**Background**

A maker of 1U rack switches needs a hot-swap fan module, three to a switch. It draws warm air out of the switch and blows it into the rear aisle. Technicians change a failed module while the switch runs, often by feel.

We are a mid-sized electronics hardware firm with a press shop, circuit assembly, machining, plastics moulding and final assembly. Outside firms do casting, plating, heat treatment, die cutting, motors and fasteners.

**Goals**

- Carry off 250 W at no more than 15 K air rise, with room air of 0 to 40 °C; no more than 20 K with any one motor stopped.
- Use no more than 40 W at 12 V, and plug in live without disturbing the supply.
- Swap with one hand and no tool. Each latch frees at 5 to 15 N.
- Bear a 100 N pull on the handle while latched.
- Show a green or red status light at the outer face.
- Be impossible to latch upside down.

**Constraints**

- Bay: 83.6 mm wide, 42 mm high. Measured in from the switch's rear face: latch slots in both side walls, 18.6 mm high and centred, front edges at 2.8 mm; a roof lug in the middle, 16 mm wide and hanging 3 mm, from 99 mm; a floor stop, 20 mm wide in the middle, at 118 mm.
- Connector: blind-mate, 2 x 8 contacts at 3.0 mm pitch, 5 A each, guide posts 32.4 mm apart. It is centred in width, 11.5 mm below the bay's centre, shoulder at 118.4 mm. Mating takes up to 50 N.
- Projection behind the switch: 35 mm at most. Mass: 350 g at most.
- Shielding: contact with all four bay walls at points no more than 20 mm apart; outlet air holes no more than 5 mm across.
- Blades guarded to ISO 13857 at both ends. Moulded plastics to UL 94 V-0.
- 50,000 a year, at no more than 40 US dollars for parts and assembly.

## Design

**How much air, and how hot**

250 W at 15 K needs 250 / (1.2 × 1005 × 15) = 0.0138 m³/s, about 14 l/s. The air reaches the module after it has cooled the switch, so the plastics work at 55 °C, and at 60 °C with a motor stopped.

**Two fans, four motors**

The 42 mm height takes a 40 mm fan, and the width takes two. Three 25 mm fans would also fit, but their frames cover 1,875 mm² against 3,200 mm².

The stopped-motor case settles the rest. With two single-rotor fans, a dead one leaves an open hole through which its neighbour blows air back. So each fan has two stages in line, turning opposite ways, each with its own motor. If one stops, the other still pushes air through that bore. The second stage also recovers the swirl of the first. The inlet stage has five blades and runs at 15,800 rpm; the outlet stage has four and runs at 12,200 rpm. At 10 W and 7 W, the motors take 2 × 17 = 34 W.

I buy the motors and mould the cases and impellers. Two complete fans would probably take too much of the 40 dollars, and 100,000 of each moulding a year pays for the tools.

**Fans as the frame**

A sheet sleeve round the fans is the obvious structure. In 1 mm steel it would be 40 + 2 = 42 mm high, which fills the bay and leaves no room to slide or for shielding contacts. So the fan cases carry the load themselves, clamped between a front bezel and a rear tray.

Five M3 x 65 screws run through the fans' corner columns into brass inserts 6 mm long in the bezel, two diameters of thread. Two pegs on the bezel fill two more of the eight corner holes and line up the stack. The eighth stays free for the status light.

Lengthwise, the 118 mm to the stop divides into 27 mm of bezel, 56 mm of fan and 35 mm for the circuit board and connector. The board lies low on the tray, so air reaches the fans over it.

**A bezel that is also the handle**

The bezel is PC-ABS V0. Zinc casting would be stiffer, but the part holds roughly 20 cm³, so zinc would add about 100 g and break the mass limit. The handle's bar is 4 mm thick and 9.7 mm high and spans 21 mm between its arms. Taken as simply supported under 100 N, it sees 100 × 21 / 4 / 25.9 = 20 MPa, against a yield near 50 MPa. The loop narrows toward the bar, so the mould's core reaches it through the air duct and no slide is needed.

**Latches that are felt, not seen**

An arm moulded into the bezel would save parts. To match the stiffness of 0.5 mm steel it must be about 2.2 mm thick, and would see some 32 MPa at each full squeeze. It would also sit under constant pressure from the shielding contacts in 55 °C air, and creep. I choose hardened 420 stainless springs, 0.5 mm thick.

Each spring has two wedge-shaped catches folded from its edges. They stand 1.4 mm into the bay's slots. Their square front edges take the pull, 25 N each at 100 N, and pass it along the strip to two screws in the bezel. Ribs tie those screws' bosses to the bezel's front wall.

Ribbed grips are heat-staked to the springs, about 60 mm apart, so thumb and finger squeeze them while the hand pulls. They meet the handle's arms at an estimated 11 N. The spring then sees 11 × 42 / 0.75 = 616 MPa at its root. One grip and one spring serve both sides.

**Closing the bay electrically**

One foil of 0.08 mm spring stainless carries twenty arched fingers: seven above, seven below and three at each side. They stand 1.38 mm proud when free. The bay presses them to 1.0 mm above and below, and to 0.8 mm at the sides. The foil's flange is clamped to a nickel-plated steel grille with hexagonal holes 3.3 mm across flats, 75% open within the pattern. The grille also guards the outlet blades.

**A tray that guides, guards and keys**

The tray is 1 mm galvanised steel, 83 mm wide and 41.5 mm high. Precoated coil saves plating after stamping.

- Its wall guards the inlet with 6 mm squares, whose outer face is 5.4 mm from the blades. ISO 13857 asks for 5 mm.
- Its top is open behind the wall, so the roof lug passes. Upside down, the floor strikes the lug 19 mm before the latches can engage.
- Ramps at 25° lead the rear edges into the bay and take up 2 mm.
- Ears at each side lock to the wall with half-sheared pegs, so they help to hold the floor when the connector is pushed.

The connector's guide posts take up 1.2 mm. The tray's play is 0.3 mm sideways and 0.25 mm in height, so they catch in every position.

**Power and the status light**

The earth contacts sit furthest forward, then supply and signals, then the two sense contacts, so earth makes first and sense last. The board must ramp the 12 V supply gently and fuse each motor separately; the program leaves its circuit out.

Lamps behind the bezel would need a second board and more leads. I keep them for the one board, where they aren't modelled yet, and a clear polycarbonate pipe carries the light through the free corner hole to the front.

**Processes at 50,000 a year**

- Bezel, grips, fan cases, impellers and light pipe are injection moulded. The cases need four side slides; the impellers' blades do not overlap, so their tool opens straight.
- Tray, grille, foil and springs come from progressive dies. The springs are hardened afterwards.
- Motors, connectors, screws, inserts and standoffs are bought.

**Order of assembly**

1. Set the inserts and stick the label on the bezel.
2. Stake the grips to the springs and screw the springs on.
3. Lay foil and grille over the pegs.
4. Build the fan stages with balanced rotors; stack outlet, then inlet.
5. Add the tray with its clinched standoffs and drive the long screws.
6. Snap in the light pipe, slide the board under it, screw it down and plug in the fans.
7. Stick a felt pad under each inlet case; the right-hand one also covers its fan's leads.

**Check against the brief**

- 15 K rise: to be tested. An estimated 19 l/s gives 11 K, or 12 K in the thinner air at 55 °C.
- 20 K with one motor stopped: to be tested. An estimated 15 l/s gives 14 K, or 16 K in air at 60 °C.
- 40 W: met by the motors at 34 W; the board and lamps must keep to the other 6 W.
- Live plugging: open; the board's circuit must be designed, then tested.
- No tool: met. One hand: to be tested. Latch force: to be tested, estimated at 7 N.
- 100 N pull: to be tested; 20 MPa in the bar.
- Status light: the pipe is fitted; green and red lamps must be added to the board, and their brightness is to be tested.
- Upside down: met, stopped 19 mm short.
- Bay and connector positions: the nominal sizes agree, with 0.2 mm of end play at the latches. Whether that covers the tolerances over the 115 mm from catches to tray end isn't shown; the chain must be worked out before release. 50 N mating load: to be tested.
- Projection: met, 29 mm. Mass: met, about 300 g.
- Wall contacts: met, about 14 mm apart at worst, round the corners. Air holes: met, 3.8 mm over corners.
- ISO 13857: met for the blades, 5.4 mm at the inlet and 4.4 mm at the outlet. The inlet hubs' noses, which carry no blades, lie 4 mm behind the guard's outer face.
- V-0: the resins are V-0 grades; their rating at the thinnest walls is to be confirmed.
- 40 dollars: not costed; quotes for the parts and a sum for assembly are needed first. Own fan mouldings, precoated coil, a single board and common latch parts serve it.

**What I accept**

- If both motors of one fan stop, the rise passes 15 K and the other modules must help. There is no backflow flap.
- The inlet guard is only about two thirds open over the fans' bores; larger holes would need more distance to the blades.
- The catches' roots reach an estimated 0.7 of yield at full squeeze.
- Sliding in takes an estimated 40 N over the catches, before the connector.
- Along the bottom, 74 mm of foil lies between screws, so its contact with the grille there needs a shielding test.
- The board screws engage only 1.1 diameters, so they carry a locking patch.

design.py (build123d, millimetres) builds the pieces and their assembly, and ends with product, the parts list, where each made piece names the folder of its shop programs. Its other words: bodies: what moves as one, the first standing still; joins: how the copies of a body hold; joints: a tree, each at 0 in the pose drawn; flexible: thin and springy; stops: copies that meet at the end of a range; cables: drawn only; order: each copy with the way it comes from, and how far; show: about six seconds of the product at work; stands: false if it is held, hung or bolted down; mounted: what a wall, door or bench holds; set: formed after fitting; part_of: the larger machine; limbs: a latch, tab or flap that bends as part of its piece; yearly: how many are made in a year; spec: the ratings, loads, sizes and flows of such a product; tools: tool points with their payload. Part 1 of 2:

FILE: design.py
"""Hot-swap twin fan module for a 1U network switch. Air enters at the tray (+y) and leaves past the handle."""
from math import copysign, cos, dist, radians, sin, sqrt, tan

from build123d import *


# Pieces are drawn about the module's centre line, with y = 0 on the fans' outlet faces.
AXIS_Z, DRAFT = 21.5, 0.6
SLOPE = tan(radians(DRAFT))

# Fans: standard fan 40, holes on a 32 square. Cases, motors and impellers are drawn along z from the seam.
FAN, FAN_L, FAN_R, FAN_X, HOLE_Z, FAN_HOLE = 40, 56, 3, 21, 16, 3.5
SEAM_Y, SEAM, TUBE_R, COLUMN, FLANGE_L, NOTCH_L, POCKET_DRAFT = 23, 0.15, 21, 4, 4.2, 2.2, 2
WAIST = FLANGE_L + NOTCH_L / 2
OUTLET, INLET = 1, -1
CASE_L = {OUTLET: SEAM_Y, INLET: FAN_L - SEAM_Y}
BORE, BASE_T, SEAT, SEAT_L, WEB_L, WEB_W, LEAD_WEB_W = 37.4, 2.5, 10.5, 7, 4, 1.8, 4
PEGS, PEG, PEG_L, PEG_PLAY = [(12, 17.5), (-17.5, -12)], 1.8, 1.8, 0.3
LEAD_U, LEAD_W, LEAD_H, LEAD_ANGLE, LEAD_SLOT, LEAD_HOLE_R, WIRE, SLEEVE = -11.2, 4.4, 2.2, 30, 2.2, 7.5, 1, 3.4  # AWG 26 leads
MOTOR_TUBE, KNURL, KNURL_TEETH = 7, 0.1, 20  # the crests bite 0.1 a side into the case
DRIVER, DRIVER_Z, STATOR, STATOR_TOP, SHAFT = 19, 4.2, 14, 17, 3
CUP, CUP_BORE, CUP_Z, CUP_T, CUP_LIP, CUP_KEY, KEY_R = 18.4, 14.8, 6, 1, 0.5, 2, 5
HUB, HUB_Z, HUB_END, HUB_WALL, HUB_LEAN, TIP = 21, 5.5, 3, 1.4, 0.4, 36.8
PUTTY, PUTTY_R, PUTTY_COUNT = (2.4, 0.6), 7.5, 12
BLADES, BLADE_T, SHUT_OFF = {OUTLET: (4, 30, 0.2), INLET: (5, 27, 0.27)}, (1.1, 0.07), 1.2  # count, half angle, camber
FAN_TURNS = {-FAN_X: -90, FAN_X: 0}  # both grooves lie near the middle
INNER_X, OUTER_X = FAN_X - HOLE_Z, FAN_X + HOLE_Z
HOLES = [(x, z) for x in (-OUTER_X, -INNER_X, INNER_X, OUTER_X) for z in (-HOLE_Z, HOLE_Z)]
LENS = (-OUTER_X, HOLE_Z)
DOWELS, DOWEL = [(-INNER_X, -HOLE_Z), (INNER_X, -HOLE_Z)], (3.1, 2.6)
SCREWS, SCREW, CLEAR = [hole for hole in HOLES if hole not in (LENS, *DOWELS)], (3, 65), 3.4

# Grille
GRILLE_W, GRILLE_T, CELL, CELL_WEB, CELL_FIELD, CELL_KEEP = 2 * FAN_X + FAN, 0.5, 3.8, 0.5, (37, 17.2), 4.7

# Finger frame: one foil, with a row of fingers for each wall of the bay
FOIL, FINGER_PITCH, FINGER_GAP, FINGER_R, SCORE = 0.08, 12, 1.3, 1, 0.4
SLOT_RUN = (0.7, 9.3)  # the slots stop just short of the heel
ARCH = [(0, 0, 0.68), (5, 1.9, 8), (9.9, FOIL / 2, 1), (11.3, FOIL / 2, 0)]  # heel, crown, toe, tip: run, rise, radius
HEEL_Y, LEG, FRAME_WINDOW, EYE = -GRILLE_T - FOIL / 2, 0.5, (38.7, 18), 6.6

# Bezel
BEZEL_W, BEZEL_H, BEZEL_R, WALL, SIDE_WALL, EDGE = 81, 40, 4.5, 2, 1.6, 0.4
FRONT_Y, BACK_Y, PARTING_Y, RIM_H = -27, -GRILLE_T - FOIL, -1.6, 39.3
DUCT_X, DUCT_TOP, FLOOR_FRONT, FLOOR_BACK, ROOF_DRAFT, SIDE_DRAFT = 28, 12, -16.3, -18.7, 1, 2.2
POST_W, POST_L, NOTCH_H, NOTCH_R, ROOT_Y = 2, 4.5, 19, 1.5, -8
FLOOR_BOSS, NOSE = 4.4, 0.7
BOSS, INSERT, INSERT_SEAT, CORE_L = 7, (4, 6), (3.8, 7), 22  # the knurl melts into its seat
LUG_Y, LUG_BOSS, LUG_PILOT, LUG_SCREW = -3.2, 4.8, 1.8, (2.2, 6.5)
CHEEK_T, CHEEK_X, CHEEK_LEAN = 1.5, 34.6, 3
RIB_X, RIB_W, RIB_TOP, RIB_END = 11, 1.2, -16.5, -7
GROOVE_X, GROOVE_W, GROOVE_H = 4.3, 1.8, 0.2
LABEL_AT, LABEL, RECESS = (-6, 15.9), (52, 5.3, 0.2), (52.5, 5.8, 0.6)
HANDLE_Y, KNEE_Y, BAR_T, BAR_H, ARM_H, HANDLE_DRAFT = -56, -43, 4, 9.7, 15, 2.3
FLARE = 2.5
BAR_X, BAR_R, KNEE_X, KNEE_R, LOOP_X, LOOP_R = 15, 2.5, 19.4, 10, 10.5, 2

# Latch springs: the catches stand 1.4 into the walls of the maker's own bay, 83.6 x 42.
SPRING_T, SPRING_H = 0.5, 18
SPRING_R, LUG, LUG_R, LUG_X, LUG_Z, LUG_HOLE = 1.5 * SPRING_T, 6, 2.3, 37.5, 6, 2.4
SPRING_X, LUG_TIP = BEZEL_W / 2 + SPRING_T, LUG_X - LUG_BOSS / 2
LUGS = [(x, z) for x in (-LUG_X, LUG_X) for z in (-LUG_Z, LUG_Z)]
CATCH_Y, CATCH_L, CATCH_H, CREST, CATCH_Z = -24, 8, 2.2, 0.8, SPRING_H / 2 - SPRING_T - SPRING_R
TONGUE_H, TONGUE_Y, STUD_Y, STUD_Z, STUD, STUD_HOLE, STUD_HEAD = 14, -33.2, -30.2, 3.6, 2.2, 2.4, (3.6, 0.9)
SQUEEZE = 10.8  # until the grips meet the handle's arms
FINGER_ROWS = [(turn, BEZEL_H / 2, 2 * (SPRING_X - LEG), 7) for turn in (0, 180)] + [(turn, SPRING_X, 38, 3) for turn in (90, 270)]  # seat, length, fingers

# Grips
GRIP_H, GRIP_X, GRIP_END, GRIP_RIM, GRIP_WALL, GRIP_EDGE = 20, 26.3, -55, 1.8, 1.8, 0.6
HEEL, HEEL_R, BELLY = [(37.3, -32.5), (37.3, -30), (39.5, -27.9), (43.2, -28), (42.4, -36)], 1.5, [(GRIP_X, GRIP_END - 1), (29.3, -39)]
DISH_AT, DISH_R, SCOOP_AT, SCOOP_R, SCOOP_H = (45.5, -51), 16.2, (41, -46), 10.6, 17
GRIP_RIBS, GRIP_RIB_W, GRIP_RIB_H = [(-37.3, 15), (-40, 15), (-43.5, 15), (-47, 15), (-50.5, 11)], 0.7, 0.3

# Tray: slides in the same bay, and keys the module. A lug 16 wide hangs 3 from the middle of the bay's roof at y = 72:
# the tray's open top passes under it, and the floor of a module that is upside down strikes it 19 before the latches can click.
TRAY_T, TRAY_R, TRAY_W, TRAY_H, CORNER = 1, 0.8, 83, 41.5, 1
TRAY_BEND = TRAY_T + TRAY_R
FLOOR_Z, FLOOR_X, FLOOR_Y, WALL_Z = -TRAY_H / 2, TRAY_W / 2 - TRAY_BEND, FAN_L + TRAY_BEND, TRAY_H / 2 - TRAY_BEND
EAR_FRONT, EAR_BACK, EAR_TOP, EAR_STEP = 59, 77.5, 17.5, (66.5, 15)
WALL_X, EAR_REST = TRAY_W / 2 - TRAY_T - 0.1, FAN_L + 0.2
TAB_Z, TAB_ROOT, TAB_Y, TAB_L, TAB_LEAN, SLIT = (6.5, 13.5), 69, 70.5, 9.5, 12, 1.2
FLANGES, FLANGE_Y, FLANGE_SLOT = [(-14, 2.7), (10, 28)], 59.4, (-8, 0.5)
TRAY_END, NOSE_X, KEY = 91, 21, (-25, 86)
FOLD_X, FLOOR_SLOT = 32, (7.5, 12)
LEAD_IN, LEAD_IN_LEAN, LEAD_IN_ROOT = 5, 25, 0.5  # ramps on all four sides take up 2 at the bay's mouth
FLAP_Z, ROOF_RAMPS, NOSE_RAMPS = (-12, -3), [(-13, -9), (12, 22)], [(-18.5, -13), (13, 18.5)]
BRACE_Z, BRACE_Y, BRACE_X, RELIEF = (3.5, 11), 65, WALL_X - TRAY_BEND, 1
LOCK_AT, LOCK, LOCK_H, LOCK_HOLE = (61.4, sum(BRACE_Z) / 2), 3, 0.6, 3.2
VENT, VENT_WEB, VENT_X = 6, 1, 20  # ISO 13857: squares of 6, over 5 from the blades
STANDOFFS, STANDOFF, STANDOFF_L = [(x, y) for x in (-27, 27) for y in (64.3, 77.5)], 4.2, 4

# Board, connectors and pads
BOARD_T, BOARD_HALF, BOARD_HOLE = 1.6, [(33, 60.5, 1), (33, 81.5, 2), (20, 90, 2)], 3.2
BOARD_Z = FLOOR_Z + STANDOFF_L
BOARD_TOP = BOARD_Z + BOARD_T
HOST_Y, HOST_PITCH, HOST, SILO, SILO_L = 81, 3, (27.6, 13, 7.4), 2.5, 6  # 2 x 8, 3.0 pitch
HOST_WAYS = "TACH2 TACH1 SEATED_N GND GND PRESENT_N TACH3 TACH4 PWM1 FAULT_N OK_N VIN VIN SDA SCL PWM2".split()
SETBACK = {way: 2 for way in HOST_WAYS} | {"GND": 0.5, "SEATED_N": 3.5, "PRESENT_N": 3.5}  # earth makes first, sense last
GUIDE_X, GUIDE, GUIDE_L, GUIDE_TIP, GUIDE_EAR = 16.2, 3.6, 11, (1.2, 2.5), (5, 6)  # the posts take up 1.2 before the silos enter
HOST_PEGS, HOST_PEG, HOST_PIN, HOST_MOUTH = [(-8.35, 5.8), (8.35, 5.8)], 3, 1, 10.4
HEADERS, HEADER, PLUG, PLUG_Z, WAYS, WAY = [(-20, 72), (20, 72)], (4.5, 17.9, 6), (3.3, 16.5, 6.5), 1.5, 8, 2  # 2.0 pitch
PLUG_GRIP = 0.06
PAD_X, PAD_Y, PAD = 12, 39.5, (19, 31, 0.5)  # felt over the leads, inside the tray's outline

# Light pipe
PIPE, LENS_PROUD, PIPE_Y, PIPE_R, COLLAR, COLLAR_X = 3.1, 0.4, 69, 10.5, 5.6, -16.4
DROP_X, DROP_R, DROP_LEAN, PIPE_FOOT = -12.5, 5, 10, BOARD_TOP + 1.5
HOOK_H, HOOK_T, HOOK_L, BARB, HOOK_PLAY = 2, 1.6, 2, 0.8, 0.15
HOOK_X = COLLAR_X + HOOK_T / 2
LAMP = (DROP_X + (HOLE_Z - PIPE_FOOT) * tan(radians(DROP_LEAN)), PIPE_Y)

BOTTOM = (Align.CENTER, Align.CENTER, Align.MIN)


def at_y(y):
    """Sketch plane (x, z) that faces the handle."""
    return Plane.XZ.offset(-y)


def upward(sketch):
    return sketch.face() if sketch.face().normal_at().Z > 0 else -sketch.face()


def rounded(corners):
    """Face from corners (u, v) or (u, v, radius)."""
    with BuildSketch(mode=Mode.PRIVATE) as shape:
        with BuildLine():
            FilletPolyline(*[c[:2] for c in corners], radius=[(*c, 0)[2] for c in corners], close=True)
        make_face()
    return upward(shape)


def folded(corners, thickness):
    """Section of a bent sheet from its middle line (u, v, radius)."""
    with BuildSketch(mode=Mode.PRIVATE) as shape:
        with BuildLine():
            FilletPolyline(*[c[:2] for c in corners], radius=[c[2] for c in corners[1:-1]])
        trace(line_width=thickness)
    return upward(shape)


def flip_u(corners):
    return [(-u, *rest) for u, *rest in reversed(corners)]


def both_u(half):
    return half + flip_u(half)


def both_v(half):
    return half + [(u, -v, *rest) for u, v, *rest in reversed(half)]


def span(u0, u1, v0, v1, radius=0):
    return [(u0, v0, radius), (u1, v0, radius), (u1, v1, radius), (u0, v1, radius)]


def handle_side():
    """The handle's side view, drawn out across the module."""
    knee = BAR_H / 2 + (KNEE_Y - HANDLE_Y) * tan(radians(HANDLE_DRAFT))
    with BuildPart(mode=Mode.PRIVATE) as side:
        with BuildSketch(Plane.YZ):
            add(rounded(both_v([(HANDLE_Y, BAR_H / 2), (KNEE_Y, knee, 2 * KNEE_R), (FRONT_Y - FLARE, ARM_H / 2, 2 * FLARE), (FRONT_Y, ARM_H / 2 + FLARE)])))
        extrude(amount=BEZEL_W / 2, both=True)
    return side.part


def handle_loop():
    return rounded(both_u([(DUCT_X, FRONT_Y), (LOOP_X, HANDLE_Y + BAR_T, LOOP_R)]))


def bezel_room():
    """The bezel's hollow and the mouth of its duct, without bosses and ribs."""
    with BuildPart(mode=Mode.PRIVATE) as room:
        for y, floor in ((BACK_Y, FLOOR_BACK), (FRONT_Y, FLOOR_FRONT)):
            side = BEZEL_W / 2 - SIDE_WALL - (BACK_Y - y) * tan(radians(SIDE_DRAFT))
            with BuildSketch(at_y(y)):
                add(rounded(span(-side, side, floor, BEZEL_H / 2 - WALL - (BACK_Y - y) * tan(radians(ROOF_DRAFT)))))
        loft()
        with BuildSketch(at_y(FRONT_Y)):  # front wall
            Rectangle(BEZEL_W, BEZEL_H)
            add(rounded(span(-DUCT_X, DUCT_X, -BEZEL_H, DUCT_TOP)), mode=Mode.SUBTRACT)
        extrude(amount=-WALL, taper=DRAFT, mode=Mode.SUBTRACT)
    return room.part


def boss_bevels():
    """Taken off the noses of the two floor bosses."""
    top = FLOOR_BOSS / 2 - HOLE_Z
    with BuildPart(mode=Mode.PRIVATE) as bevels:
        with BuildSketch(Plane.YZ.offset(-INNER_X), Plane.YZ.offset(INNER_X)):
            Polygon((FRONT_Y, top - NOSE), (FRONT_Y + 2 * NOSE, top + NOSE), (FRONT_Y, top + NOSE))
        extrude(amount=FLOOR_BOSS / 2, both=True)
    return bevels.part


def lug_seats():
    """Sunk in the bezel's back for the springs' lugs and their screws' heads, and bevelled for the springs' bends."""
    edge = BEZEL_W / 2
    with BuildPart(mode=Mode.PRIVATE) as seats:
        with BuildSketch():
            seat = [(LUG_TIP - 1, 0), (LUG_TIP - 1, LUG_Y), (edge - SPRING_R, LUG_Y), (edge + SPRING_R, LUG_Y - 2 * SPRING_R), (edge + SPRING_R, 0)]
            add([rounded(seat), rounded(flip_u(seat))])
        extrude(amount=SPRING_H / 2 + 0.15, both=True)
    return seats.part


def side_notches():
    """Where the latches swing."""
    with BuildPart(mode=Mode.PRIVATE) as notches:
        with BuildSketch(at_y(FRONT_Y)):
            with GridLocations(2 * (DUCT_X + POST_W) + NOTCH_H, 0, 2, 1):
                RectangleRounded(NOTCH_H, NOTCH_H, NOTCH_R)
        extrude(amount=FRONT_Y - ROOT_Y, taper=DRAFT)
    return notches.part


def notch_cheeks():
    """Ribs above and below each side notch, which tie the latch's bosses to the front wall"""
    with BuildPart(mode=Mode.PRIVATE) as cheeks:
        for y in (FRONT_Y, LUG_Y):
            inner, draft = CHEEK_X + (y - ROOT_Y) * tan(radians(CHEEK_LEAN)), (y - FRONT_Y) * SLOPE
            with BuildSketch(at_y(y)):
                add(rounded(span(inner, BEZEL_W / 2, LUG_Z + draft, NOTCH_H / 2 + CHEEK_T - draft)))
        loft()
        mirror(about=Plane.XY)
        mirror(about=Plane.YZ)
    return cheeks.part


def make_bezel():
    with BuildPart() as handle:
        with BuildSketch():
            add(rounded(both_u([(DUCT_X + POST_W, FRONT_Y), (KNEE_X, KNEE_Y, KNEE_R), (BAR_X, HANDLE_Y, BAR_R)])))
        extrude(amount=ARM_H, both=True)
        add(handle_side(), mode=Mode.INTERSECT)
        flanks = handle.faces().filter_by(lambda f: abs(f.normal_at().Z) < 0.1 and f.center().Y < FRONT_Y - 1)
        fillet(flanks.edges().filter_by(Axis.Z, reverse=True), EDGE)
        extrude(handle_loop(), amount=ARM_H, both=True, mode=Mode.SUBTRACT)
    with BuildPart() as room:
        add(bezel_room())
        with BuildSketch(at_y(FRONT_Y)):  # screw bosses, each tied to the floor or roof
            for x, z in HOLES:
                size = FLOOR_BOSS if (x, z) in DOWELS else BOSS
                with Locations((x, z + size / 2 * z / HOLE_Z)):
                    SlotCenterToCenter(size, size, rotation=90)
        extrude(amount=FRONT_Y - BACK_Y, taper=DRAFT, mode=Mode.SUBTRACT)
        with BuildSketch(at_y(FRONT_Y)):  # posts that carry the handle
            with GridLocations(2 * DUCT_X + POST_W, 0, 2, 1):
                Rectangle(POST_W, BEZEL_H)
        extrude(amount=-POST_L, taper=DRAFT, mode=Mode.SUBTRACT)
        add(notch_cheeks(), mode=Mode.SUBTRACT)
        with BuildSketch(at_y(FRONT_Y)):  # floor ribs
            with Locations(*[(x, RIB_TOP - WALL) for x in (-RIB_X, 0, RIB_X)]):
                Rectangle(RIB_W, 2 * WALL)
        extrude(amount=FRONT_Y - RIB_END, taper=DRAFT, mode=Mode.SUBTRACT)
    with BuildPart() as bezel:
        with BuildSketch(at_y(PARTING_Y)):
            RectangleRounded(BEZEL_W, BEZEL_H, BEZEL_R)
        extrude(amount=PARTING_Y - FRONT_Y, taper=DRAFT)
        fillet(bezel.faces().sort_by(Axis.Y)[0].edges(), EDGE)
        with BuildSketch(at_y(PARTING_Y)):  # rear rim, clear of the fingers' heels
            RectangleRounded(BEZEL_W, RIM_H, BEZEL_R)
        extrude(amount=PARTING_Y - BACK_Y)
        add(room.part, mode=Mode.SUBTRACT)
        add(boss_bevels(), mode=Mode.SUBTRACT)
        add(side_notches(), mode=Mode.SUBTRACT)
        with BuildSketch(at_y(ROOT_Y)):  # two bosses on each side wall for the latch's own screws
            with Locations(*LUGS):
                Circle(LUG_BOSS / 2)
            with Locations(*[(x + LUG_BOSS / 4 * x / LUG_X, z) for x, z in LUGS]):
                Rectangle(LUG_BOSS / 2, LUG_BOSS)
        extrude(amount=ROOT_Y - LUG_Y, taper=DRAFT)
        add(lug_seats(), mode=Mode.SUBTRACT)
        with Locations(*[at_y(LUG_Y) * Pos(lug) for lug in LUGS]):
            Cone(LUG_PILOT / 2, LUG_PILOT / 2 - (LUG_Y - ROOT_Y) * SLOPE, LUG_Y - ROOT_Y, align=BOTTOM, mode=Mode.SUBTRACT)
        with Locations(*[at_y(BACK_Y) * Pos(hole) for hole in SCREWS]):  # seats for the inserts, cored on toward the front
            for size, depth in (INSERT_SEAT, (CLEAR, CORE_L)):
                Cone(size / 2, size / 2 - depth * SLOPE, depth, align=BOTTOM, mode=Mode.SUBTRACT)
        with Locations(at_y(FRONT_Y) * Pos(LENS) * Rot(180, 0, 0)):  # the light pipe's way to the front
            Cone(CLEAR / 2, CLEAR / 2 + (BACK_Y - FRONT_Y) * SLOPE, BACK_Y - FRONT_Y, align=BOTTOM, mode=Mode.SUBTRACT)
        with BuildSketch(at_y(FRONT_Y)):
            with Locations(LABEL_AT):
                Rectangle(*RECESS[:2])
        extrude(amount=-RECESS[2], mode=Mode.SUBTRACT)
        with BuildSketch(at_y(PARTING_Y)):  # two shallow grooves over the roof bosses
            with Locations(*[(x, BEZEL_H / 2 - GROOVE_H + WALL / 2) for x in (-GROOVE_X, GROOVE_X)]):
                Rectangle(GROOVE_W, WALL)
        extrude(amount=PARTING_Y - FRONT_Y, taper=-DRAFT, mode=Mode.SUBTRACT)
        with BuildSketch(at_y(BACK_Y)):  # pegs that set the finger frame, the grille and the fans in line
            with Locations(*DOWELS):
                Circle(DOWEL[0] / 2)
        extrude(amount=-DOWEL[1])
        chamfer(bezel.edges().group_by(Axis.Y)[-1], EDGE)
        add(handle.part)
    return bezel.part


def make_label():
    with BuildPart() as label:
        with BuildSketch():
            RectangleRounded(*LABEL[:2], 0.5)
        extrude(amount=LABEL[2])
    return label.part


def grip_dish(grow):
    """The finger's dish, scooped deeper between two thin rims."""
    with BuildPart(mode=Mode.PRIVATE) as dish:
        with Locations(DISH_AT):
            Cylinder(DISH_R + grow, GRIP_H)
        with Locations(SCOOP_AT):
            Cylinder(SCOOP_R + grow, SCOOP_H)
    return dish.part


def grip_pocket():
    """The hollow in a grip's inner side; the spring lies on its flat end."""
    with BuildPart(mode=Mode.PRIVATE) as pocket:
        with BuildSketch(Plane.YZ.offset(GRIP_X - 1)):
            SlotOverall(-2 * (GRIP_END + GRIP_RIM), GRIP_H - 2 * GRIP_RIM)
        extrude(amount=SPRING_X - GRIP_X + 1, taper=DRAFT)
        add(grip_dish(GRIP_WALL), mode=Mode.SUBTRACT)
    return pocket.part


def make_grip(staked=True):
    """Paddle for either side. Its studs go through the spring and are heat-staked."""
    with BuildPart() as ribs:
        with BuildSketch(Plane.YZ.offset(GRIP_X)):
            for y, length in GRIP_RIBS:
                with Locations((y, 0)):
                    SlotOverall(length, GRIP_RIB_W, rotation=90)
        extrude(amount=DISH_AT[0] - GRIP_X)
        add(grip_dish(GRIP_WALL / 2), mode=Mode.INTERSECT)
        add(grip_dish(-GRIP_RIB_H), mode=Mode.SUBTRACT)
    with BuildPart() as grip:
        with BuildSketch() as plan:
            with BuildLine():
                Polyline(*HEEL, (HEEL[-1][0], BELLY[0][1]), BELLY[0])
                ThreePointArc(*BELLY, HEEL[0])
            make_face()
            with Locations(DISH_AT):
                Circle(DISH_R, mode=Mode.SUBTRACT)
            fillet(plan.vertices().sort_by_distance(HEEL[-1])[0], HEEL_R)
        extrude(amount=GRIP_H, both=True)
        with BuildSketch(Plane.YZ.offset(GRIP_X - 1)):
            SlotOverall(-2 * GRIP_END, GRIP_H)
        extrude(amount=DISH_AT[0] - GRIP_X, taper=DRAFT, mode=Mode.INTERSECT)
        outside = grip.faces().filter_by(lambda f: f.normal_at().X > 0.3)
        fillet(outside.edges().filter_by(Axis.Z, reverse=True), GRIP_EDGE)
        with Locations(SCOOP_AT):
            Cylinder(SCOOP_R, SCOOP_H, mode=Mode.SUBTRACT)
        add(grip_pocket(), mode=Mode.SUBTRACT)
        add(ribs.part)
        head, height = STUD_HEAD
        with Locations(Plane((SPRING_X, STUD_Y, 0), (0, 0, 1), (-1, 0, 0))):
            with GridLocations(2 * STUD_Z, 0, 2, 1):
                Cylinder(STUD / 2, SPRING_T + height * (1 if staked else (head / STUD) ** 2), align=BOTTOM)
                if staked:
                    with Locations((0, 0, SPRING_T)):
                        Cylinder(head / 2, height, align=BOTTOM)
    return grip.part

def spring_half(catch):
    """Upper half of the spring's side view (y, z), from the tongue past the catch to the root."""
    end = CATCH_Y + CATCH_L
    return [(TONGUE_Y, TONGUE_H / 2, 1), (FRONT_Y + 0.8, TONGUE_H / 2, 0.5), (CATCH_Y - 0.8, CATCH_Z, 0.5), *catch, (end + 1, CATCH_Z, 4), (end + 5, SPRING_H / 2, 4)]


def make_latch_spring():
    bend_y, middle, edge, radius = LUG_Y - SPRING_R, SPRING_X - SPRING_T / 2, (SPRING_H - SPRING_T) / 2, SPRING_R + SPRING_T / 2
    with BuildPart() as catch:  # the wedge catches are fins folded out of the spring's edges
        with BuildSketch(at_y(CATCH_Y)):
            add(folded([(middle, CATCH_Z - SPRING_T / 2), (middle, edge, radius), (SPRING_X + CATCH_H, edge)], SPRING_T))
        extrude(amount=-CATCH_L)
        with BuildSketch():
            add(rounded([(OUTER_X, CATCH_Y), (SPRING_X + CATCH_H, CATCH_Y), (SPRING_X + CATCH_H, CATCH_Y + CREST), (SPRING_X - SPRING_T, CATCH_Y + CATCH_L)]))
        extrude(amount=SPRING_H, mode=Mode.INTERSECT)
    with BuildPart() as spring:
        with BuildSketch(Plane.YZ.offset(SPRING_X)):
            add(rounded(both_v(spring_half([]) + [(bend_y, SPRING_H / 2)])))
            with Locations((STUD_Y, -STUD_Z), (STUD_Y, STUD_Z)):
                Circle(STUD_HOLE / 2, mode=Mode.SUBTRACT)
        extrude(amount=-SPRING_T)
        with BuildSketch(Plane.XY.offset(-LUG_Z), Plane.XY.offset(LUG_Z)):  # lugs
            add(folded([(middle, bend_y - 1), (middle, LUG_Y + SPRING_T / 2, radius), (LUG_TIP, LUG_Y + SPRING_T / 2)], SPRING_T))
        extrude(amount=LUG / 2, both=True)
        fillet(spring.edges().filter_by(Axis.Y).group_by(Axis.X)[0], LUG_R)
        with Locations(*[at_y(LUG_Y + SPRING_T) * Pos(LUG_X, z) for z in (-LUG_Z, LUG_Z)]):
            Cylinder(LUG_HOLE / 2, SPRING_T, align=BOTTOM, mode=Mode.SUBTRACT)
        add([catch.part, mirror(catch.part, Plane.XY, mode=Mode.PRIVATE)])
    return spring.part


def arch_line():
    """Middle line of a finger (y, rise above its seat); the heel lies under the fans' faces and rises at 21 degrees."""
    return [(HEEL_Y, -LEG)] + [(HEEL_Y - run, rise, radius) for run, rise, radius in ARCH]


def finger_slots(count):
    return [(k - (count - 2) / 2) * FINGER_PITCH for k in range(count - 1)]


def finger_row(length, count):
    with BuildPart(mode=Mode.PRIVATE) as row:
        with BuildSketch(Plane.YZ):
            add(folded(arch_line(), FOIL))
        extrude(amount=length / 2, both=True)
        fillet(row.edges().filter_by(Axis.Z).group_by(Axis.Y)[0], FINGER_R)
        for x in finger_slots(count):
            with Locations((x, HEEL_Y - sum(SLOT_RUN) / 2, 0)):
                Box(FINGER_GAP, SLOT_RUN[1] - SLOT_RUN[0], FINGER_PITCH, mode=Mode.SUBTRACT)
            with Locations((x, HEEL_Y - ARCH[-1][0], 0)):  # a nick in the toe opposite each slot
                Box(SCORE, 2 * SCORE, 1, mode=Mode.SUBTRACT)
    return row.part


def frame_window():
    """Opening of the finger frame (x, z), round an eye at each of the fans' holes."""
    (x, z), low = FRAME_WINDOW, HOLE_Z - EYE / 2
    return both_u(both_v([(INNER_X + EYE / 2, low, 3), (INNER_X + EYE / 2, z, 0.5), (OUTER_X - EYE / 2, z, 0.5), (OUTER_X - EYE / 2, low, 3), (x, low, 0.5)]))


def make_finger_frame():
    """Its flange lies between the bezel's rim and the grille, on both pegs and under all the fans' screws."""
    with BuildPart() as frame:
        with BuildSketch(at_y(BACK_Y)):  # flange
            Rectangle(2 * (SPRING_X - LEG), BEZEL_H - 2 * LEG)
            add(rounded(frame_window()), mode=Mode.SUBTRACT)
            with Locations(*HOLES):
                Circle(CLEAR / 2, mode=Mode.SUBTRACT)
        extrude(amount=-FOIL)
        for turn, seat, length, count in FINGER_ROWS:
            add(Rot(0, turn, 0) * Pos(0, 0, seat) * finger_row(length, count))
    return frame.part


def cells():
    """Middles of the honeycomb's holes, by column and half row."""
    spots = {(i, j): (i * CELL * sqrt(3) / 2, j * CELL / 2) for i in range(-12, 13) for j in range(-10, 11) if (i + j) % 2 == 0}
    return {k: (x, z) for k, (x, z) in spots.items()
            if abs(x) < CELL_FIELD[0] and abs(z) < CELL_FIELD[1] and all(dist((x, z), hole) > CELL_KEEP for hole in HOLES)}


def make_grille():
    with BuildPart() as grille:
        with BuildSketch():
            RectangleRounded(GRILLE_W, FAN, FAN_R)
            with Locations(*cells().values()):
                RegularPolygon((CELL - CELL_WEB) / 2, 6, major_radius=False, mode=Mode.SUBTRACT)
            with Locations(*HOLES):
                Circle(FAN_HOLE / 2, mode=Mode.SUBTRACT)
        extrude(amount=GRILLE_T)
    return grille.part


def pocket_ring(z0, z1):
    """What side slides take away outside a case's tube, between two drafted walls."""
    lean = FAN / 4 * tan(radians(POCKET_DRAFT))
    with BuildPart(mode=Mode.PRIVATE) as ring:
        with BuildSketch(Plane.XZ):
            Polygon((TUBE_R, z0), (TUBE_R + FAN / 4, z0 - lean), (TUBE_R + FAN / 4, z1 + lean), (TUBE_R, z1))
        revolve(axis=Axis.Z)
    return ring.part


def case_skin(end):
    """A fan case's outer shape: two flanges, four corner columns, and eight pockets down to the tube."""
    with BuildPart(mode=Mode.PRIVATE) as pockets:
        with BuildSketch():
            with PolarLocations(0, 4):
                Polygon((0, COLUMN), (TUBE_R - COLUMN, TUBE_R), (COLUMN - TUBE_R, TUBE_R))
        extrude(amount=CASE_L[end])
        add(pocket_ring(FLANGE_L, CASE_L[end] - FLANGE_L), mode=Mode.INTERSECT)
    with BuildPart(mode=Mode.PRIVATE) as skin:
        with BuildSketch():
            RectangleRounded(FAN, FAN, FAN_R)
        extrude(amount=CASE_L[end])
        chamfer(skin.edges().group_by(Axis.Z)[0], SEAM)
        add(pockets.part, mode=Mode.SUBTRACT)
        if end == INLET:
            add(pocket_ring(FLANGE_L, FLANGE_L + NOTCH_L), mode=Mode.SUBTRACT)
            with Locations((-LEAD_U, -FAN / 2)):  # groove for the leads
                Box(LEAD_W, 2 * LEAD_H, CASE_L[end], align=BOTTOM, mode=Mode.SUBTRACT)
    return skin.part


def lead_web(end):
    return Rot(0, 0, -90 - end * LEAD_ANGLE)


def seam_cuts(end):
    """Sunk in a case's seam face: the leads' slot along one web, and the inlet case's peg holes."""
    with BuildPart(mode=Mode.PRIVATE) as cuts:
        with Locations(lead_web(end) * Pos(LEAD_HOLE_R + FAN / 4, 0)):
            Box(FAN / 2, LEAD_SLOT, LEAD_SLOT, align=BOTTOM)
        with Locations(lead_web(end) * Pos(LEAD_HOLE_R, 0)):
            Cylinder(LEAD_SLOT * 0.7, BASE_T, align=BOTTOM)
        if end == INLET:
            with Locations(*[(-u, v) for u, v in PEGS]):
                Cylinder((PEG + PEG_PLAY) / 2, PEG_L + 0.4, align=BOTTOM)
    return cuts.part


def make_fan_case(end):
    with BuildPart() as case:
        add(case_skin(end))
        Cone(BORE / 2, BORE / 2 + CASE_L[end] * SLOPE, CASE_L[end], align=BOTTOM, mode=Mode.SUBTRACT)
        for turn, width in ((0, LEAD_WEB_W), (120, WEB_W), (240, WEB_W)):  # three webs carry the motor
            with BuildSketch():
                with Locations(lead_web(end) * Rot(0, 0, turn)):
                    Rectangle(BORE / 2 + 0.5, width, align=(Align.MIN, Align.CENTER))
                Circle(HUB / 2 - 1, mode=Mode.SUBTRACT)
            extrude(amount=WEB_L)
        Cylinder(HUB / 2, BASE_T, align=BOTTOM)
        Cone(SEAT / 2, SEAT / 2 - 0.2, SEAT_L, align=BOTTOM)
        Hole(MOTOR_TUBE / 2)
        chamfer(case.edges().filter_by(GeomType.CIRCLE).filter_by_position(Axis.Z, SEAT_L, SEAT_L).sort_by(SortBy.RADIUS)[0], 0.3)
        for turn, length in ((180, WAIST), (0, CASE_L[end] - WAIST)):  # screw holes, cored from both ends
            with GridLocations(2 * HOLE_Z, 2 * HOLE_Z, 2, 2), Locations(Pos(0, 0, WAIST) * Rot(turn, 0, 0)):
                Cone(CLEAR / 2, CLEAR / 2 + length * SLOPE, length, align=BOTTOM, mode=Mode.SUBTRACT)
        add(seam_cuts(end), mode=Mode.SUBTRACT)
        if end == OUTLET:
            with BuildSketch():
                with Locations(*PEGS):
                    Circle(PEG / 2)
            extrude(amount=-PEG_L)
            chamfer(case.edges().group_by(Axis.Z)[0], 0.3)
    return case.part


def hub_top(end):
    return CASE_L[end] - HUB_END + (0.5 if end == OUTLET else 0)


def blade_loft(end, reach, under=False):
    """One blade out to reach, cambered and ruled by radial lines; or the room under it, which the mould's core fills."""
    low, high, hand = HUB_Z, hub_top(end) - HUB_WALL, -end
    with BuildPart(mode=Mode.PRIVATE) as blade:
        for x in (HUB / 4, reach):
            w, t = hand * x * tan(radians(BLADES[end][1])), hand * (BLADE_T[0] + BLADE_T[1] * x) / 2
            chord = lambda shift: [(shift - w, low), (shift, (low + high) / 2 + hand * BLADES[end][2] * (high - low)), (shift + w, high)]
            with BuildSketch(Plane.YZ.offset(x)):
                with BuildLine():
                    if under:
                        Bezier(*chord(0))
                        Polyline((w, high), (w + 1.2 * t, high), (w + 1.2 * t + hand * SHUT_OFF, low), (-w, low))
                    else:
                        for shift in (-t, t):
                            Bezier(*chord(shift))
                        for k in (0, -1):
                            Line(chord(-t)[k], chord(t)[k])
                make_face()
        loft(ruled=True)
    return [blade.part.rotate(Axis.Z, 360 * k / BLADES[end][0]) for k in range(BLADES[end][0])]


def make_impeller(end):
    """Moulded over the rotor's cup, round its rim and through its keys. The hub is drafted both ways from the blades"""
    length = hub_top(end) - HUB_Z
    with BuildPart() as pads:
        add(blade_loft(end, TIP / 2, under=True))
        with Locations((0, 0, HUB_Z - 1)):
            Cone(HUB / 2 + HUB_LEAN + 0.1, HUB / 2 + 2 * HUB_LEAN + 0.1, length + 1, align=BOTTOM, mode=Mode.INTERSECT)
    with BuildPart() as impeller:
        add(blade_loft(end, BORE / 2))
        Cylinder(TIP / 2, FAN_L, align=BOTTOM, mode=Mode.INTERSECT)
        with Locations((0, 0, HUB_Z)):
            Cone(HUB / 2 + HUB_LEAN, HUB / 2, length, align=BOTTOM)
        fillet(impeller.edges().group_by(Axis.Z)[-1], 1)
        add(pads.part)
        with Locations((0, 0, HUB_Z)):
            Cylinder(CUP / 2 - CUP_LIP, length - HUB_WALL - CUP_T, align=BOTTOM, mode=Mode.SUBTRACT)
        add(make_motor_rotor(end), mode=Mode.SUBTRACT)
        with Locations((0, 0, hub_top(end) - PUTTY[1])), PolarLocations(PUTTY_R, PUTTY_COUNT):  # balancing putty goes here and inside the rim's lip
            Cylinder(PUTTY[0] / 2, PUTTY[1], align=BOTTOM, mode=Mode.SUBTRACT)
    return impeller.part


def make_motor_stator():
    """Knurled bearing tube, driver board and wound stator of a bought outer-rotor motor; pressed in by its flat top, before the rotor is fitted."""
    with BuildPart() as stator:
        Cylinder(MOTOR_TUBE / 2 - KNURL, SEAT_L, align=BOTTOM)
        chamfer(stator.edges().group_by(Axis.Z)[0], 0.3)
        with BuildSketch(Plane.XY.offset(1)):
            with PolarLocations(MOTOR_TUBE / 2 - 3 * KNURL, KNURL_TEETH):
                RegularPolygon(4 * KNURL, 4)
        extrude(amount=SEAT_L - 1)
        with BuildSketch(Plane.XY.offset(DRIVER_Z)):
            Circle(DRIVER / 2)
            Circle(SEAT / 2 + 0.2, mode=Mode.SUBTRACT)
        extrude(amount=0.8)
        with BuildSketch(Plane.XY.offset(DRIVER_Z)):
            Circle(STATOR / 2)
            Circle(SEAT / 2 + 0.2, mode=Mode.SUBTRACT)
        extrude(amount=SEAT_L - DRIVER_Z)
        with Locations((0, 0, SEAT_L)):
            Cylinder(STATOR / 2, STATOR_TOP - SEAT_L, align=BOTTOM)
        Hole(SHAFT / 2 + 0.03)
    return stator.part


def make_motor_rotor(end):
    """Cup, magnet and shaft; the shaft goes through the stator's bearings and takes the motor's clip at the seam."""
    top = hub_top(end) - HUB_WALL
    with BuildPart() as rotor:
        with Locations((0, 0, CUP_Z)):
            Cylinder(CUP / 2, top - CUP_Z, align=BOTTOM)
            Cylinder(CUP_BORE / 2, top - CUP_Z - CUP_T, align=BOTTOM, mode=Mode.SUBTRACT)
        with PolarLocations(KEY_R, 3):
            Hole(CUP_KEY / 2)
        with Locations((0, 0, 1)):
            Cylinder(SHAFT / 2, top - 1, align=BOTTOM)
    return rotor.part


def floor_edge():
    return [(NOSE_X, TRAY_END, 2), (KEY[0], TRAY_END, CORNER), (*KEY, CORNER)]


def ear_edge():
    """An ear's outline (y, z) above and below its tab."""
    (step_y, step_z), (low, high) = EAR_STEP, TAB_Z
    return ([(EAR_FRONT, 2 - WALL_Z, CORNER), (EAR_REST, 4 - WALL_Z, CORNER), (EAR_REST, step_z, 0.5),
             (step_y, step_z, 0.5), (step_y, EAR_TOP, CORNER), (EAR_BACK, EAR_TOP, CORNER), (EAR_BACK, high + SLIT, 0.5), (TAB_ROOT, high + SLIT)],
            [(TAB_ROOT, low - SLIT), (EAR_BACK, low - SLIT)])


def vents():
    """The guard's square openings (x, z) by column and row; two are narrower, beside the eye for the light pipe's hook."""
    (left, low, _), _, (right, *_), _ = hook_eye()
    pitch, holes = VENT + VENT_WEB, {}
    for side, i, j in [(side, i, j) for side in (-1, 1) for i in range(-2, 3) for j in range(-2, 3) if abs(i * j) < 4]:
        x, z = side * VENT_X + i * pitch, j * pitch
        x0, x1 = x - VENT / 2, x + VENT / 2
        if z + VENT / 2 > low:
            x0, x1 = (x0, min(x1, left - VENT_WEB)) if x < left else (max(x0, right + VENT_WEB), x1)
        holes[side, i, j] = span(x0, x1, z - VENT / 2, z + VENT / 2, 0.5)
    return holes


def hook_eye():
    half = HOOK_H / 2 + HOOK_PLAY
    return span(HOOK_X - HOOK_T - BARB - HOOK_PLAY, HOOK_X + HOOK_PLAY, HOLE_Z - half, HOLE_Z + half, 0.2)


def lead_notches():
    notch = span(LEAD_U - LEAD_W / 2, LEAD_U + LEAD_W / 2, (LEAD_H - FAN - LEAD_W) / 2, LEAD_W - FAN / 2, 0.5)
    return [[(x + u * cos(radians(a)) + v * sin(radians(a)), v * cos(radians(a)) - u * sin(radians(a)), r) for u, v, r in notch] for x, a in FAN_TURNS.items()]


def lead_in(edge, level):
    """Section (y, level) of a ramp that leans toward the module's middle from beyond a rear edge."""
    root, lean = edge + LEAD_IN_ROOT, radians(copysign(LEAD_IN_LEAN, level))
    return folded([(edge - 1, level), (root, level, TRAY_R + TRAY_T / 2), (root + LEAD_IN * cos(lean), level - LEAD_IN * sin(lean))], TRAY_T)


def make_tray():
    half, r = TRAY_T / 2, TRAY_R + TRAY_T / 2
    wall_y, ear_x, low = FAN_L + half, TRAY_W / 2 - half, FLOOR_Z + half
    with BuildPart() as ear:
        with BuildSketch(Plane.YZ.offset(TRAY_W / 2)):
            upper, lower = ear_edge()
            add(rounded([(EAR_FRONT, -WALL_Z), *upper, *lower, (EAR_BACK, -WALL_Z)]))
        extrude(amount=-TRAY_T)
        with BuildSketch(at_y(EAR_BACK)):
            add(folded([(FLOOR_X - 1, low), (ear_x, low, r), (ear_x, 1 - WALL_Z)], TRAY_T))
        extrude(amount=EAR_BACK - EAR_FRONT)
        with BuildSketch(Plane.XY.offset(TAB_Z[0])):  # tab, leaning inward
            add(folded([(ear_x, TAB_ROOT), (ear_x, TAB_Y, r), (ear_x - TAB_L * sin(radians(TAB_LEAN)), TAB_Y + TAB_L * cos(radians(TAB_LEAN)))], TRAY_T))
        extrude(amount=TAB_Z[1] - TAB_Z[0])
        with BuildSketch(Plane((0, 0, FLAP_Z[1]), (0, 1, 0), (0, 0, -1))):
            add(lead_in(EAR_BACK, ear_x))
        extrude(amount=FLAP_Z[1] - FLAP_Z[0])
        with Locations(Plane.YZ.offset(TRAY_W / 2 - LOCK_H) * Pos(LOCK_AT)):  # a half-sheared peg locks the ear to the wall's brace
            Cylinder(LOCK / 2, TRAY_T, align=(Align.CENTER, Align.CENTER, Align.MAX))
            Cylinder(LOCK / 2, LOCK_H, align=BOTTOM, mode=Mode.SUBTRACT)
    with BuildPart() as brace:  # folded back from the wall, it lets the ear carry the floor
        with BuildSketch(Plane.XY.offset(BRACE_Z[0])):
            add(folded([(BRACE_X - 1, wall_y), (WALL_X - half, wall_y, r), (WALL_X - half, BRACE_Y)], TRAY_T))
        extrude(amount=BRACE_Z[1] - BRACE_Z[0])
        with Locations(Plane.YZ.offset(WALL_X) * Pos(LOCK_AT)):
            Hole(LOCK_HOLE / 2, TRAY_T)
    with BuildPart() as tray:
        with BuildSketch(Plane.XY.offset(FLOOR_Z)):
            add(rounded([(-FLOOR_X, EAR_FRONT), (FLOOR_X, EAR_FRONT), (FLOOR_X, EAR_BACK), *floor_edge(), (-FLOOR_X, EAR_BACK)]))
            with Locations(*STANDOFFS):
                Circle(STANDOFF / 2, mode=Mode.SUBTRACT)
        extrude(amount=TRAY_T)
        with BuildSketch(at_y(FAN_L)):
            RectangleRounded(2 * WALL_X, 2 * WALL_Z, 2 * CORNER)
            with Locations((-WALL_X, LOCK_AT[1]), (WALL_X, LOCK_AT[1])):
                Rectangle(2 * TRAY_BEND + RELIEF, BRACE_Z[1] - BRACE_Z[0] + 2 * RELIEF, mode=Mode.SUBTRACT)
        extrude(amount=-TRAY_T)
        for side in (ear.part, brace.part):
            add([side, mirror(side, Plane.YZ, mode=Mode.PRIVATE)])
        for x0, x1 in ((-FOLD_X, FLOOR_SLOT[0]), (FLOOR_SLOT[1], FOLD_X)):
            with BuildSketch(Plane.YZ.offset(x0)):
                add(folded([(EAR_FRONT, low), (wall_y, low, r), (wall_y, 1 - WALL_Z)], TRAY_T))
            extrude(amount=x1 - x0)
        for x0, x1 in FLANGES:
            with BuildSketch(Plane.YZ.offset(x0)):
                add(folded([(wall_y, WALL_Z - 1), (wall_y, -low, r), (FLANGE_Y, -low)], TRAY_T))
            extrude(amount=x1 - x0)
        fillet(tray.edges().filter_by(Axis.Z).filter_by_position(Axis.Y, FLANGE_Y - 0.1, FLANGE_Y + 0.1), CORNER)
        for ramps, edge, level in ((ROOF_RAMPS, FLANGE_Y, -low), (NOSE_RAMPS, TRAY_END, low)):
            for x0, x1 in ramps:
                with BuildSketch(Plane.YZ.offset(x0)):
                    add(lead_in(edge, level))
                extrude(amount=x1 - x0)
        with BuildSketch(Plane.XY.offset(WALL_Z)):  # relief over a screw
            add(rounded(span(*FLANGE_SLOT, FAN_L, FLOOR_Y)))
        extrude(amount=TRAY_BEND, mode=Mode.SUBTRACT)
        with BuildSketch(at_y(FAN_L)):
            for shape in (*vents().values(), hook_eye(), *lead_notches()):
                add(rounded(shape))
            with Locations(*SCREWS, LENS):
                Circle(FAN_HOLE / 2)
        extrude(amount=-TRAY_T, mode=Mode.SUBTRACT)
    return tray.part


def make_light_pipe():
    """Carries the lamp's light from the board through a corner hole of the left fan; its hook snaps into an eye of the tray."""
    x, z = LENS
    flank, front, back = HOOK_X - HOOK_T, FAN_L - HOOK_PLAY, FAN_L + TRAY_T + HOOK_PLAY
    with BuildPart() as pipe:
        with BuildLine():
            FilletPolyline((x, FRONT_Y - LENS_PROUD, z), (x, PIPE_Y, z), (DROP_X, PIPE_Y, z),
                           (LAMP[0] + tan(radians(DROP_LEAN)), PIPE_Y, PIPE_FOOT - 1), radius=[PIPE_R, DROP_R])
        with BuildSketch(at_y(FRONT_Y - LENS_PROUD)):
            with Locations(LENS):
                Circle(PIPE / 2)
        sweep()
        fillet(pipe.faces().sort_by(Axis.Y)[0].edges(), 0.3)
        split(bisect_by=Plane.XY.offset(PIPE_FOOT))
        with Locations(Plane.YZ.offset(COLLAR_X) * Pos(PIPE_Y, z)):
            Cylinder(COLLAR / 2, HOOK_T)
        with BuildSketch(Plane.XY.offset(z)):
            add(rounded([(flank, PIPE_Y), (HOOK_X, PIPE_Y), (HOOK_X, back + HOOK_L), (HOOK_X + 1, back + 1), (HOOK_X + 1, back), (HOOK_X, back), (HOOK_X, front),
                         (HOOK_X + BARB, front), (HOOK_X + BARB, front - 0.4), (HOOK_X - 0.4, front - HOOK_L), (flank, front - HOOK_L)]))
        extrude(amount=HOOK_H / 2, both=True)
    return pipe.part


def host_grid():
    """Place of each of the connector's ways about the middle of its pins, from pin 1."""
    return [((k % 8 - 3.5) * HOST_PITCH, (0.5 - k // 8) * HOST_PITCH) for k in range(len(HOST_WAYS))]

def header_pins():
    return GridLocations(0, WAY, 1, WAYS)


def make_board():
    with BuildPart() as board:
        with BuildSketch():
            add(rounded(both_u(BOARD_HALF)))
            with Locations(*STANDOFFS):
                Circle(BOARD_HOLE / 2, mode=Mode.SUBTRACT)
            with Locations((0, HOST_Y)), Locations(*host_grid()):
                Circle(HOST_PIN / 2, mode=Mode.SUBTRACT)
            with Locations((0, HOST_Y)), Locations(*HOST_PEGS):
                Circle(HOST_PEG / 2, mode=Mode.SUBTRACT)
            with Locations(*HEADERS), header_pins():
                Circle(0.375, mode=Mode.SUBTRACT)
        extrude(amount=BOARD_T)
    return board.part


def make_host_connector():
    (width, depth, height), mouth = HOST, HOST_MOUTH
    with BuildPart() as connector:
        with Locations((0, mouth - depth / 2, 0)):
            Box(width, depth, height, align=BOTTOM)
        for way, (x, y) in zip(HOST_WAYS, host_grid()):  # each silo's contact begins at the floor of its well
            with Locations(at_y(mouth + SILO_L) * Pos(x, height / 2 - y)):
                Box(SILO, SILO, SILO_L, align=BOTTOM)
                Box(SILO - 1, SILO - 1, SETBACK[way], align=BOTTOM, mode=Mode.SUBTRACT)
                Box(0.7, 0.7, SILO_L, align=BOTTOM, mode=Mode.SUBTRACT)
        for x in (-GUIDE_X, GUIDE_X):
            with Locations((x, mouth - GUIDE_EAR[1] / 2, 0)):
                Box(*GUIDE_EAR, height, align=BOTTOM)
            with Locations(at_y(mouth + GUIDE_L) * Pos(x, height / 2)):
                Cone(GUIDE_TIP[0] / 2, GUIDE / 2, GUIDE_TIP[1], align=BOTTOM)
                with Locations((0, 0, GUIDE_TIP[1])):
                    Cylinder(GUIDE / 2, GUIDE_L - GUIDE_TIP[1], align=BOTTOM)
        with BuildSketch():
            with Locations(*host_grid()):
                Rectangle(0.64, 0.64)
            with Locations(*HOST_PEGS):
                Circle(HOST_PEG / 2 - 0.05)
        extrude(amount=-2 * BOARD_T)
    return connector.part


def make_fan_header():
    with BuildPart() as header:
        Box(*HEADER, align=BOTTOM)
        with Locations((0, 0, PLUG_Z)):
            Box(PLUG[0] - PLUG_GRIP, *PLUG[1:], align=BOTTOM, mode=Mode.SUBTRACT)
        with BuildSketch():
            with header_pins():
                Rectangle(0.5, 0.5)
        extrude(amount=-2 * BOARD_T)
    return header.part


def make_fan_plug():
    with BuildPart() as plug:
        Box(*PLUG, align=BOTTOM)
        with Locations((0, 0, PLUG[2] - 1)):
            Box(*HEADER[:2], 1, align=BOTTOM)
    return plug.part


def make_pad():
    with BuildPart() as pad:
        with BuildSketch():
            RectangleRounded(*PAD[:2], 1)
        extrude(amount=PAD[2])
    return pad.part


def make_screw(size, length, head, height):
    """Pan head with a cross recess."""
    with BuildPart() as screw:
        Cylinder(head / 2, height, align=BOTTOM)
        fillet(screw.edges().sort_by(Axis.Z)[-1], height / 2)
        with BuildSketch():
            Circle(size / 2)
        extrude(amount=-length)
        with Locations((0, 0, height)), PolarLocations(0, 2, angular_range=180):
            Box(size, size / 5, height, mode=Mode.SUBTRACT)
    return screw.part


def make_cap_screw(size, length, head, key):
    with BuildPart() as screw:
        Cylinder(head / 2, size, align=BOTTOM)
        with BuildSketch():
            Circle(size / 2)
        extrude(amount=-length)
        with BuildSketch(Plane.XY.offset(size)):
            RegularPolygon(key / 2, 6, major_radius=False)
        extrude(amount=-size / 2, mode=Mode.SUBTRACT)
    return screw.part


def make_standoff():
    with BuildPart() as standoff:
        Cylinder(STANDOFF / 2, STANDOFF_L, align=BOTTOM)
        Hole(1.5)
    return standoff.part


def make_insert():
    """Knurled brass, set with heat."""
    with BuildPart() as insert:
        with BuildSketch():
            Circle(INSERT[0] / 2 - 2 * KNURL)
            with PolarLocations(INSERT[0] / 2 - 3 * KNURL, KNURL_TEETH):
                RegularPolygon(3 * KNURL, 4)
            Circle(SCREW[0] / 2, mode=Mode.SUBTRACT)
        extrude(amount=-INSERT[1])
    return insert.part


MODULE = Pos(0, 0, AXIS_Z)
SIDES = [MODULE * Rot(0, turn, 0) for turn in (0, 180)]
FANS = [MODULE * Pos(x, 0, 0) * Rot(0, turn, 0) for x, turn in FAN_TURNS.items()]
STAGES = {end: [fan * Location(Plane((0, SEAM_Y, 0), (end, 0, 0), (0, -end, 0))) for fan in FANS] for end in (OUTLET, INLET)}

if __name__ == "__main__":
    spring, grip, stator, insert, standoff = make_latch_spring(), make_grip(), make_motor_stator(), make_insert(), make_standoff()
    case, impeller, rotor = ({end: make(end) for end in STAGES} for make in (make_fan_case, make_impeller, make_motor_rotor))
    fan_screw, latch_screw, board_screw = make_cap_screw(*SCREW, 5.5, 2.5), make_screw(*LUG_SCREW, 4.2, 1.8), make_screw(3, 5, 5.6, 2.4)
    header, plug, pad = make_fan_header(), make_fan_plug(), make_pad()
    assembly = Compound(children=[
        MODULE * make_bezel(),  # Bezel-1
        MODULE * Location(at_y(FRONT_Y + RECESS[2])) * Pos(LABEL_AT) * make_label(),  # Label-1
        *[MODULE * Pos(x, BACK_Y, z) * Rot(-90, 0, 0) * insert for x, z in SCREWS],  # Insert
        *[side * spring for side in SIDES],  # Latch spring
        *[side * grip for side in SIDES],  # Latch grip
        *[MODULE * Pos(x, LUG_Y + SPRING_T, z) * Rot(-90, 0, 0) * latch_screw for x, z in LUGS],  # Latch screw
        MODULE * make_finger_frame(),  # Finger frame-1
        MODULE * Location(at_y(0)) * make_grille(),  # Grille-1
        *[place * case[OUTLET] for place in STAGES[OUTLET]],  # Outlet case
        *[place * stator for place in STAGES[OUTLET]],  # Outlet motor stator
        *[place * rotor[OUTLET] for place in STAGES[OUTLET]],  # Outlet motor rotor
        *[place * impeller[OUTLET] for place in STAGES[OUTLET]],  # Outlet impeller
        *[place * case[INLET] for place in STAGES[INLET]],  # Inlet case
        *[place * stator for place in STAGES[INLET]],  # Inlet motor stator
        *[place * rotor[INLET] for place in STAGES[INLET]],  # Inlet motor rotor
        *[place * impeller[INLET] for place in STAGES[INLET]],  # Inlet impeller
        MODULE * make_tray(),  # Tray-1
        *[MODULE * Pos(x, y, FLOOR_Z) * standoff for x, y in STANDOFFS],  # Standoff
        *[MODULE * Pos(x, FAN_L + TRAY_T, z) * Rot(-90, 0, 0) * fan_screw for x, z in SCREWS],  # Fan screw
        MODULE * make_light_pipe(),  # Light pipe-1
        MODULE * Pos(0, 0, BOARD_Z) * make_board(),  # Interface board-1
        MODULE * Pos(0, HOST_Y, BOARD_TOP) * make_host_connector(),  # Host connector-1
        *[MODULE * Pos(x, y, BOARD_TOP) * header for x, y in HEADERS],  # Fan header
        *[MODULE * Pos(x, y, BOARD_TOP + PLUG_Z) * plug for x, y in HEADERS],  # Fan plug
        *[MODULE * Pos(x, y, BOARD_TOP) * board_screw for x, y in STANDOFFS],  # Board screw, thread lock
        *[MODULE * Pos(x, PAD_Y, -FAN / 2 - PAD[2]) * pad for x in (-PAD_X, PAD_X)],  # Pad
    ])


def copies(name, count=2):
    return [f"{name}-{k + 1}" for k in range(count)]


def sleeve(k, u=0, v=0):
    """Way of a fan's sleeved leads, u and v off the middle: through the tray's notch, and up before the board."""
    mouth = FANS[k] * Pos(LEAD_U, FAN_L, (LEAD_H - FAN) / 2)
    return [(Pos(u, 0, v) * mouth, (0, 1, 0)), (Pos(u, TRAY_T + SLEEVE / 2 - v, 2 * SLEEVE) * mouth, (0, 0, 1))]


def cable(size, colour, spots):
    return {"d": size, "finish": f"{colour} plastic", "through": [["frame", list(spot.position), list(way)] for spot, way in spots]}


def lead(k, way):
    """One of a fan's eight leads: from its motor along a web and the case's groove, through the sleeve to the plug."""
    end, pin = (OUTLET, INLET)[way // 4], way % 4
    web = STAGES[end][k] * lead_web(end) * Pos(0, (pin % 2 - 0.5) * WIRE, (pin // 2 + 0.5) * WIRE)
    groove = FANS[k] * Pos(LEAD_U + (pin - 1.5) * LEAD_W / 4, 0, (way // 4 + 0.5) * LEAD_H / 2 - FAN / 2)
    return cable(WIRE, ("red", "black", "yellow", "blue")[pin], [
        (web * Pos(LEAD_HOLE_R, 0, DRIVER_Z - WIRE * (pin // 2 + 0.5)), (0, end, 0)), *[(web * Pos(size / 2, 0), web.x_axis.direction) for size in (HUB, BORE)],
        *[(groove * Pos(0, y), (0, 1, 0)) for y in (SEAM_Y + FLANGE_L, FAN_L - FLANGE_L)], *sleeve(k, WIRE * cos(radians(45 * way)), WIRE * sin(radians(45 * way))),
        (MODULE * Pos(HEADERS[k]) * Pos(0, (way - 3.5) * WAY, BOARD_TOP + PLUG_Z + PLUG[2]), (0, 0, -1))])


MOTORS = {"Inlet": "fan motor 12 V 10 W 15800 rpm, brushless with driver, for fan 40 x 56 of 32 CFM 570 Pa",
          "Outlet": "second-stage motor 12 V 7 W 12200 rpm, brushless with driver, counter-rotating"}
ROTORS = {f"{end.lower()} rotor {k}": (end, k) for end in MOTORS for k in (1, 2)}
LATCHES = {"right latch": 1, "left latch": 2}
SPIN = {name: 1800 if end == "Inlet" else -1390 for name, (end, k) in ROTORS.items()}

product = {
    "name": "Hot-swap twin fan module for a network switch",
    "yearly": 50000,
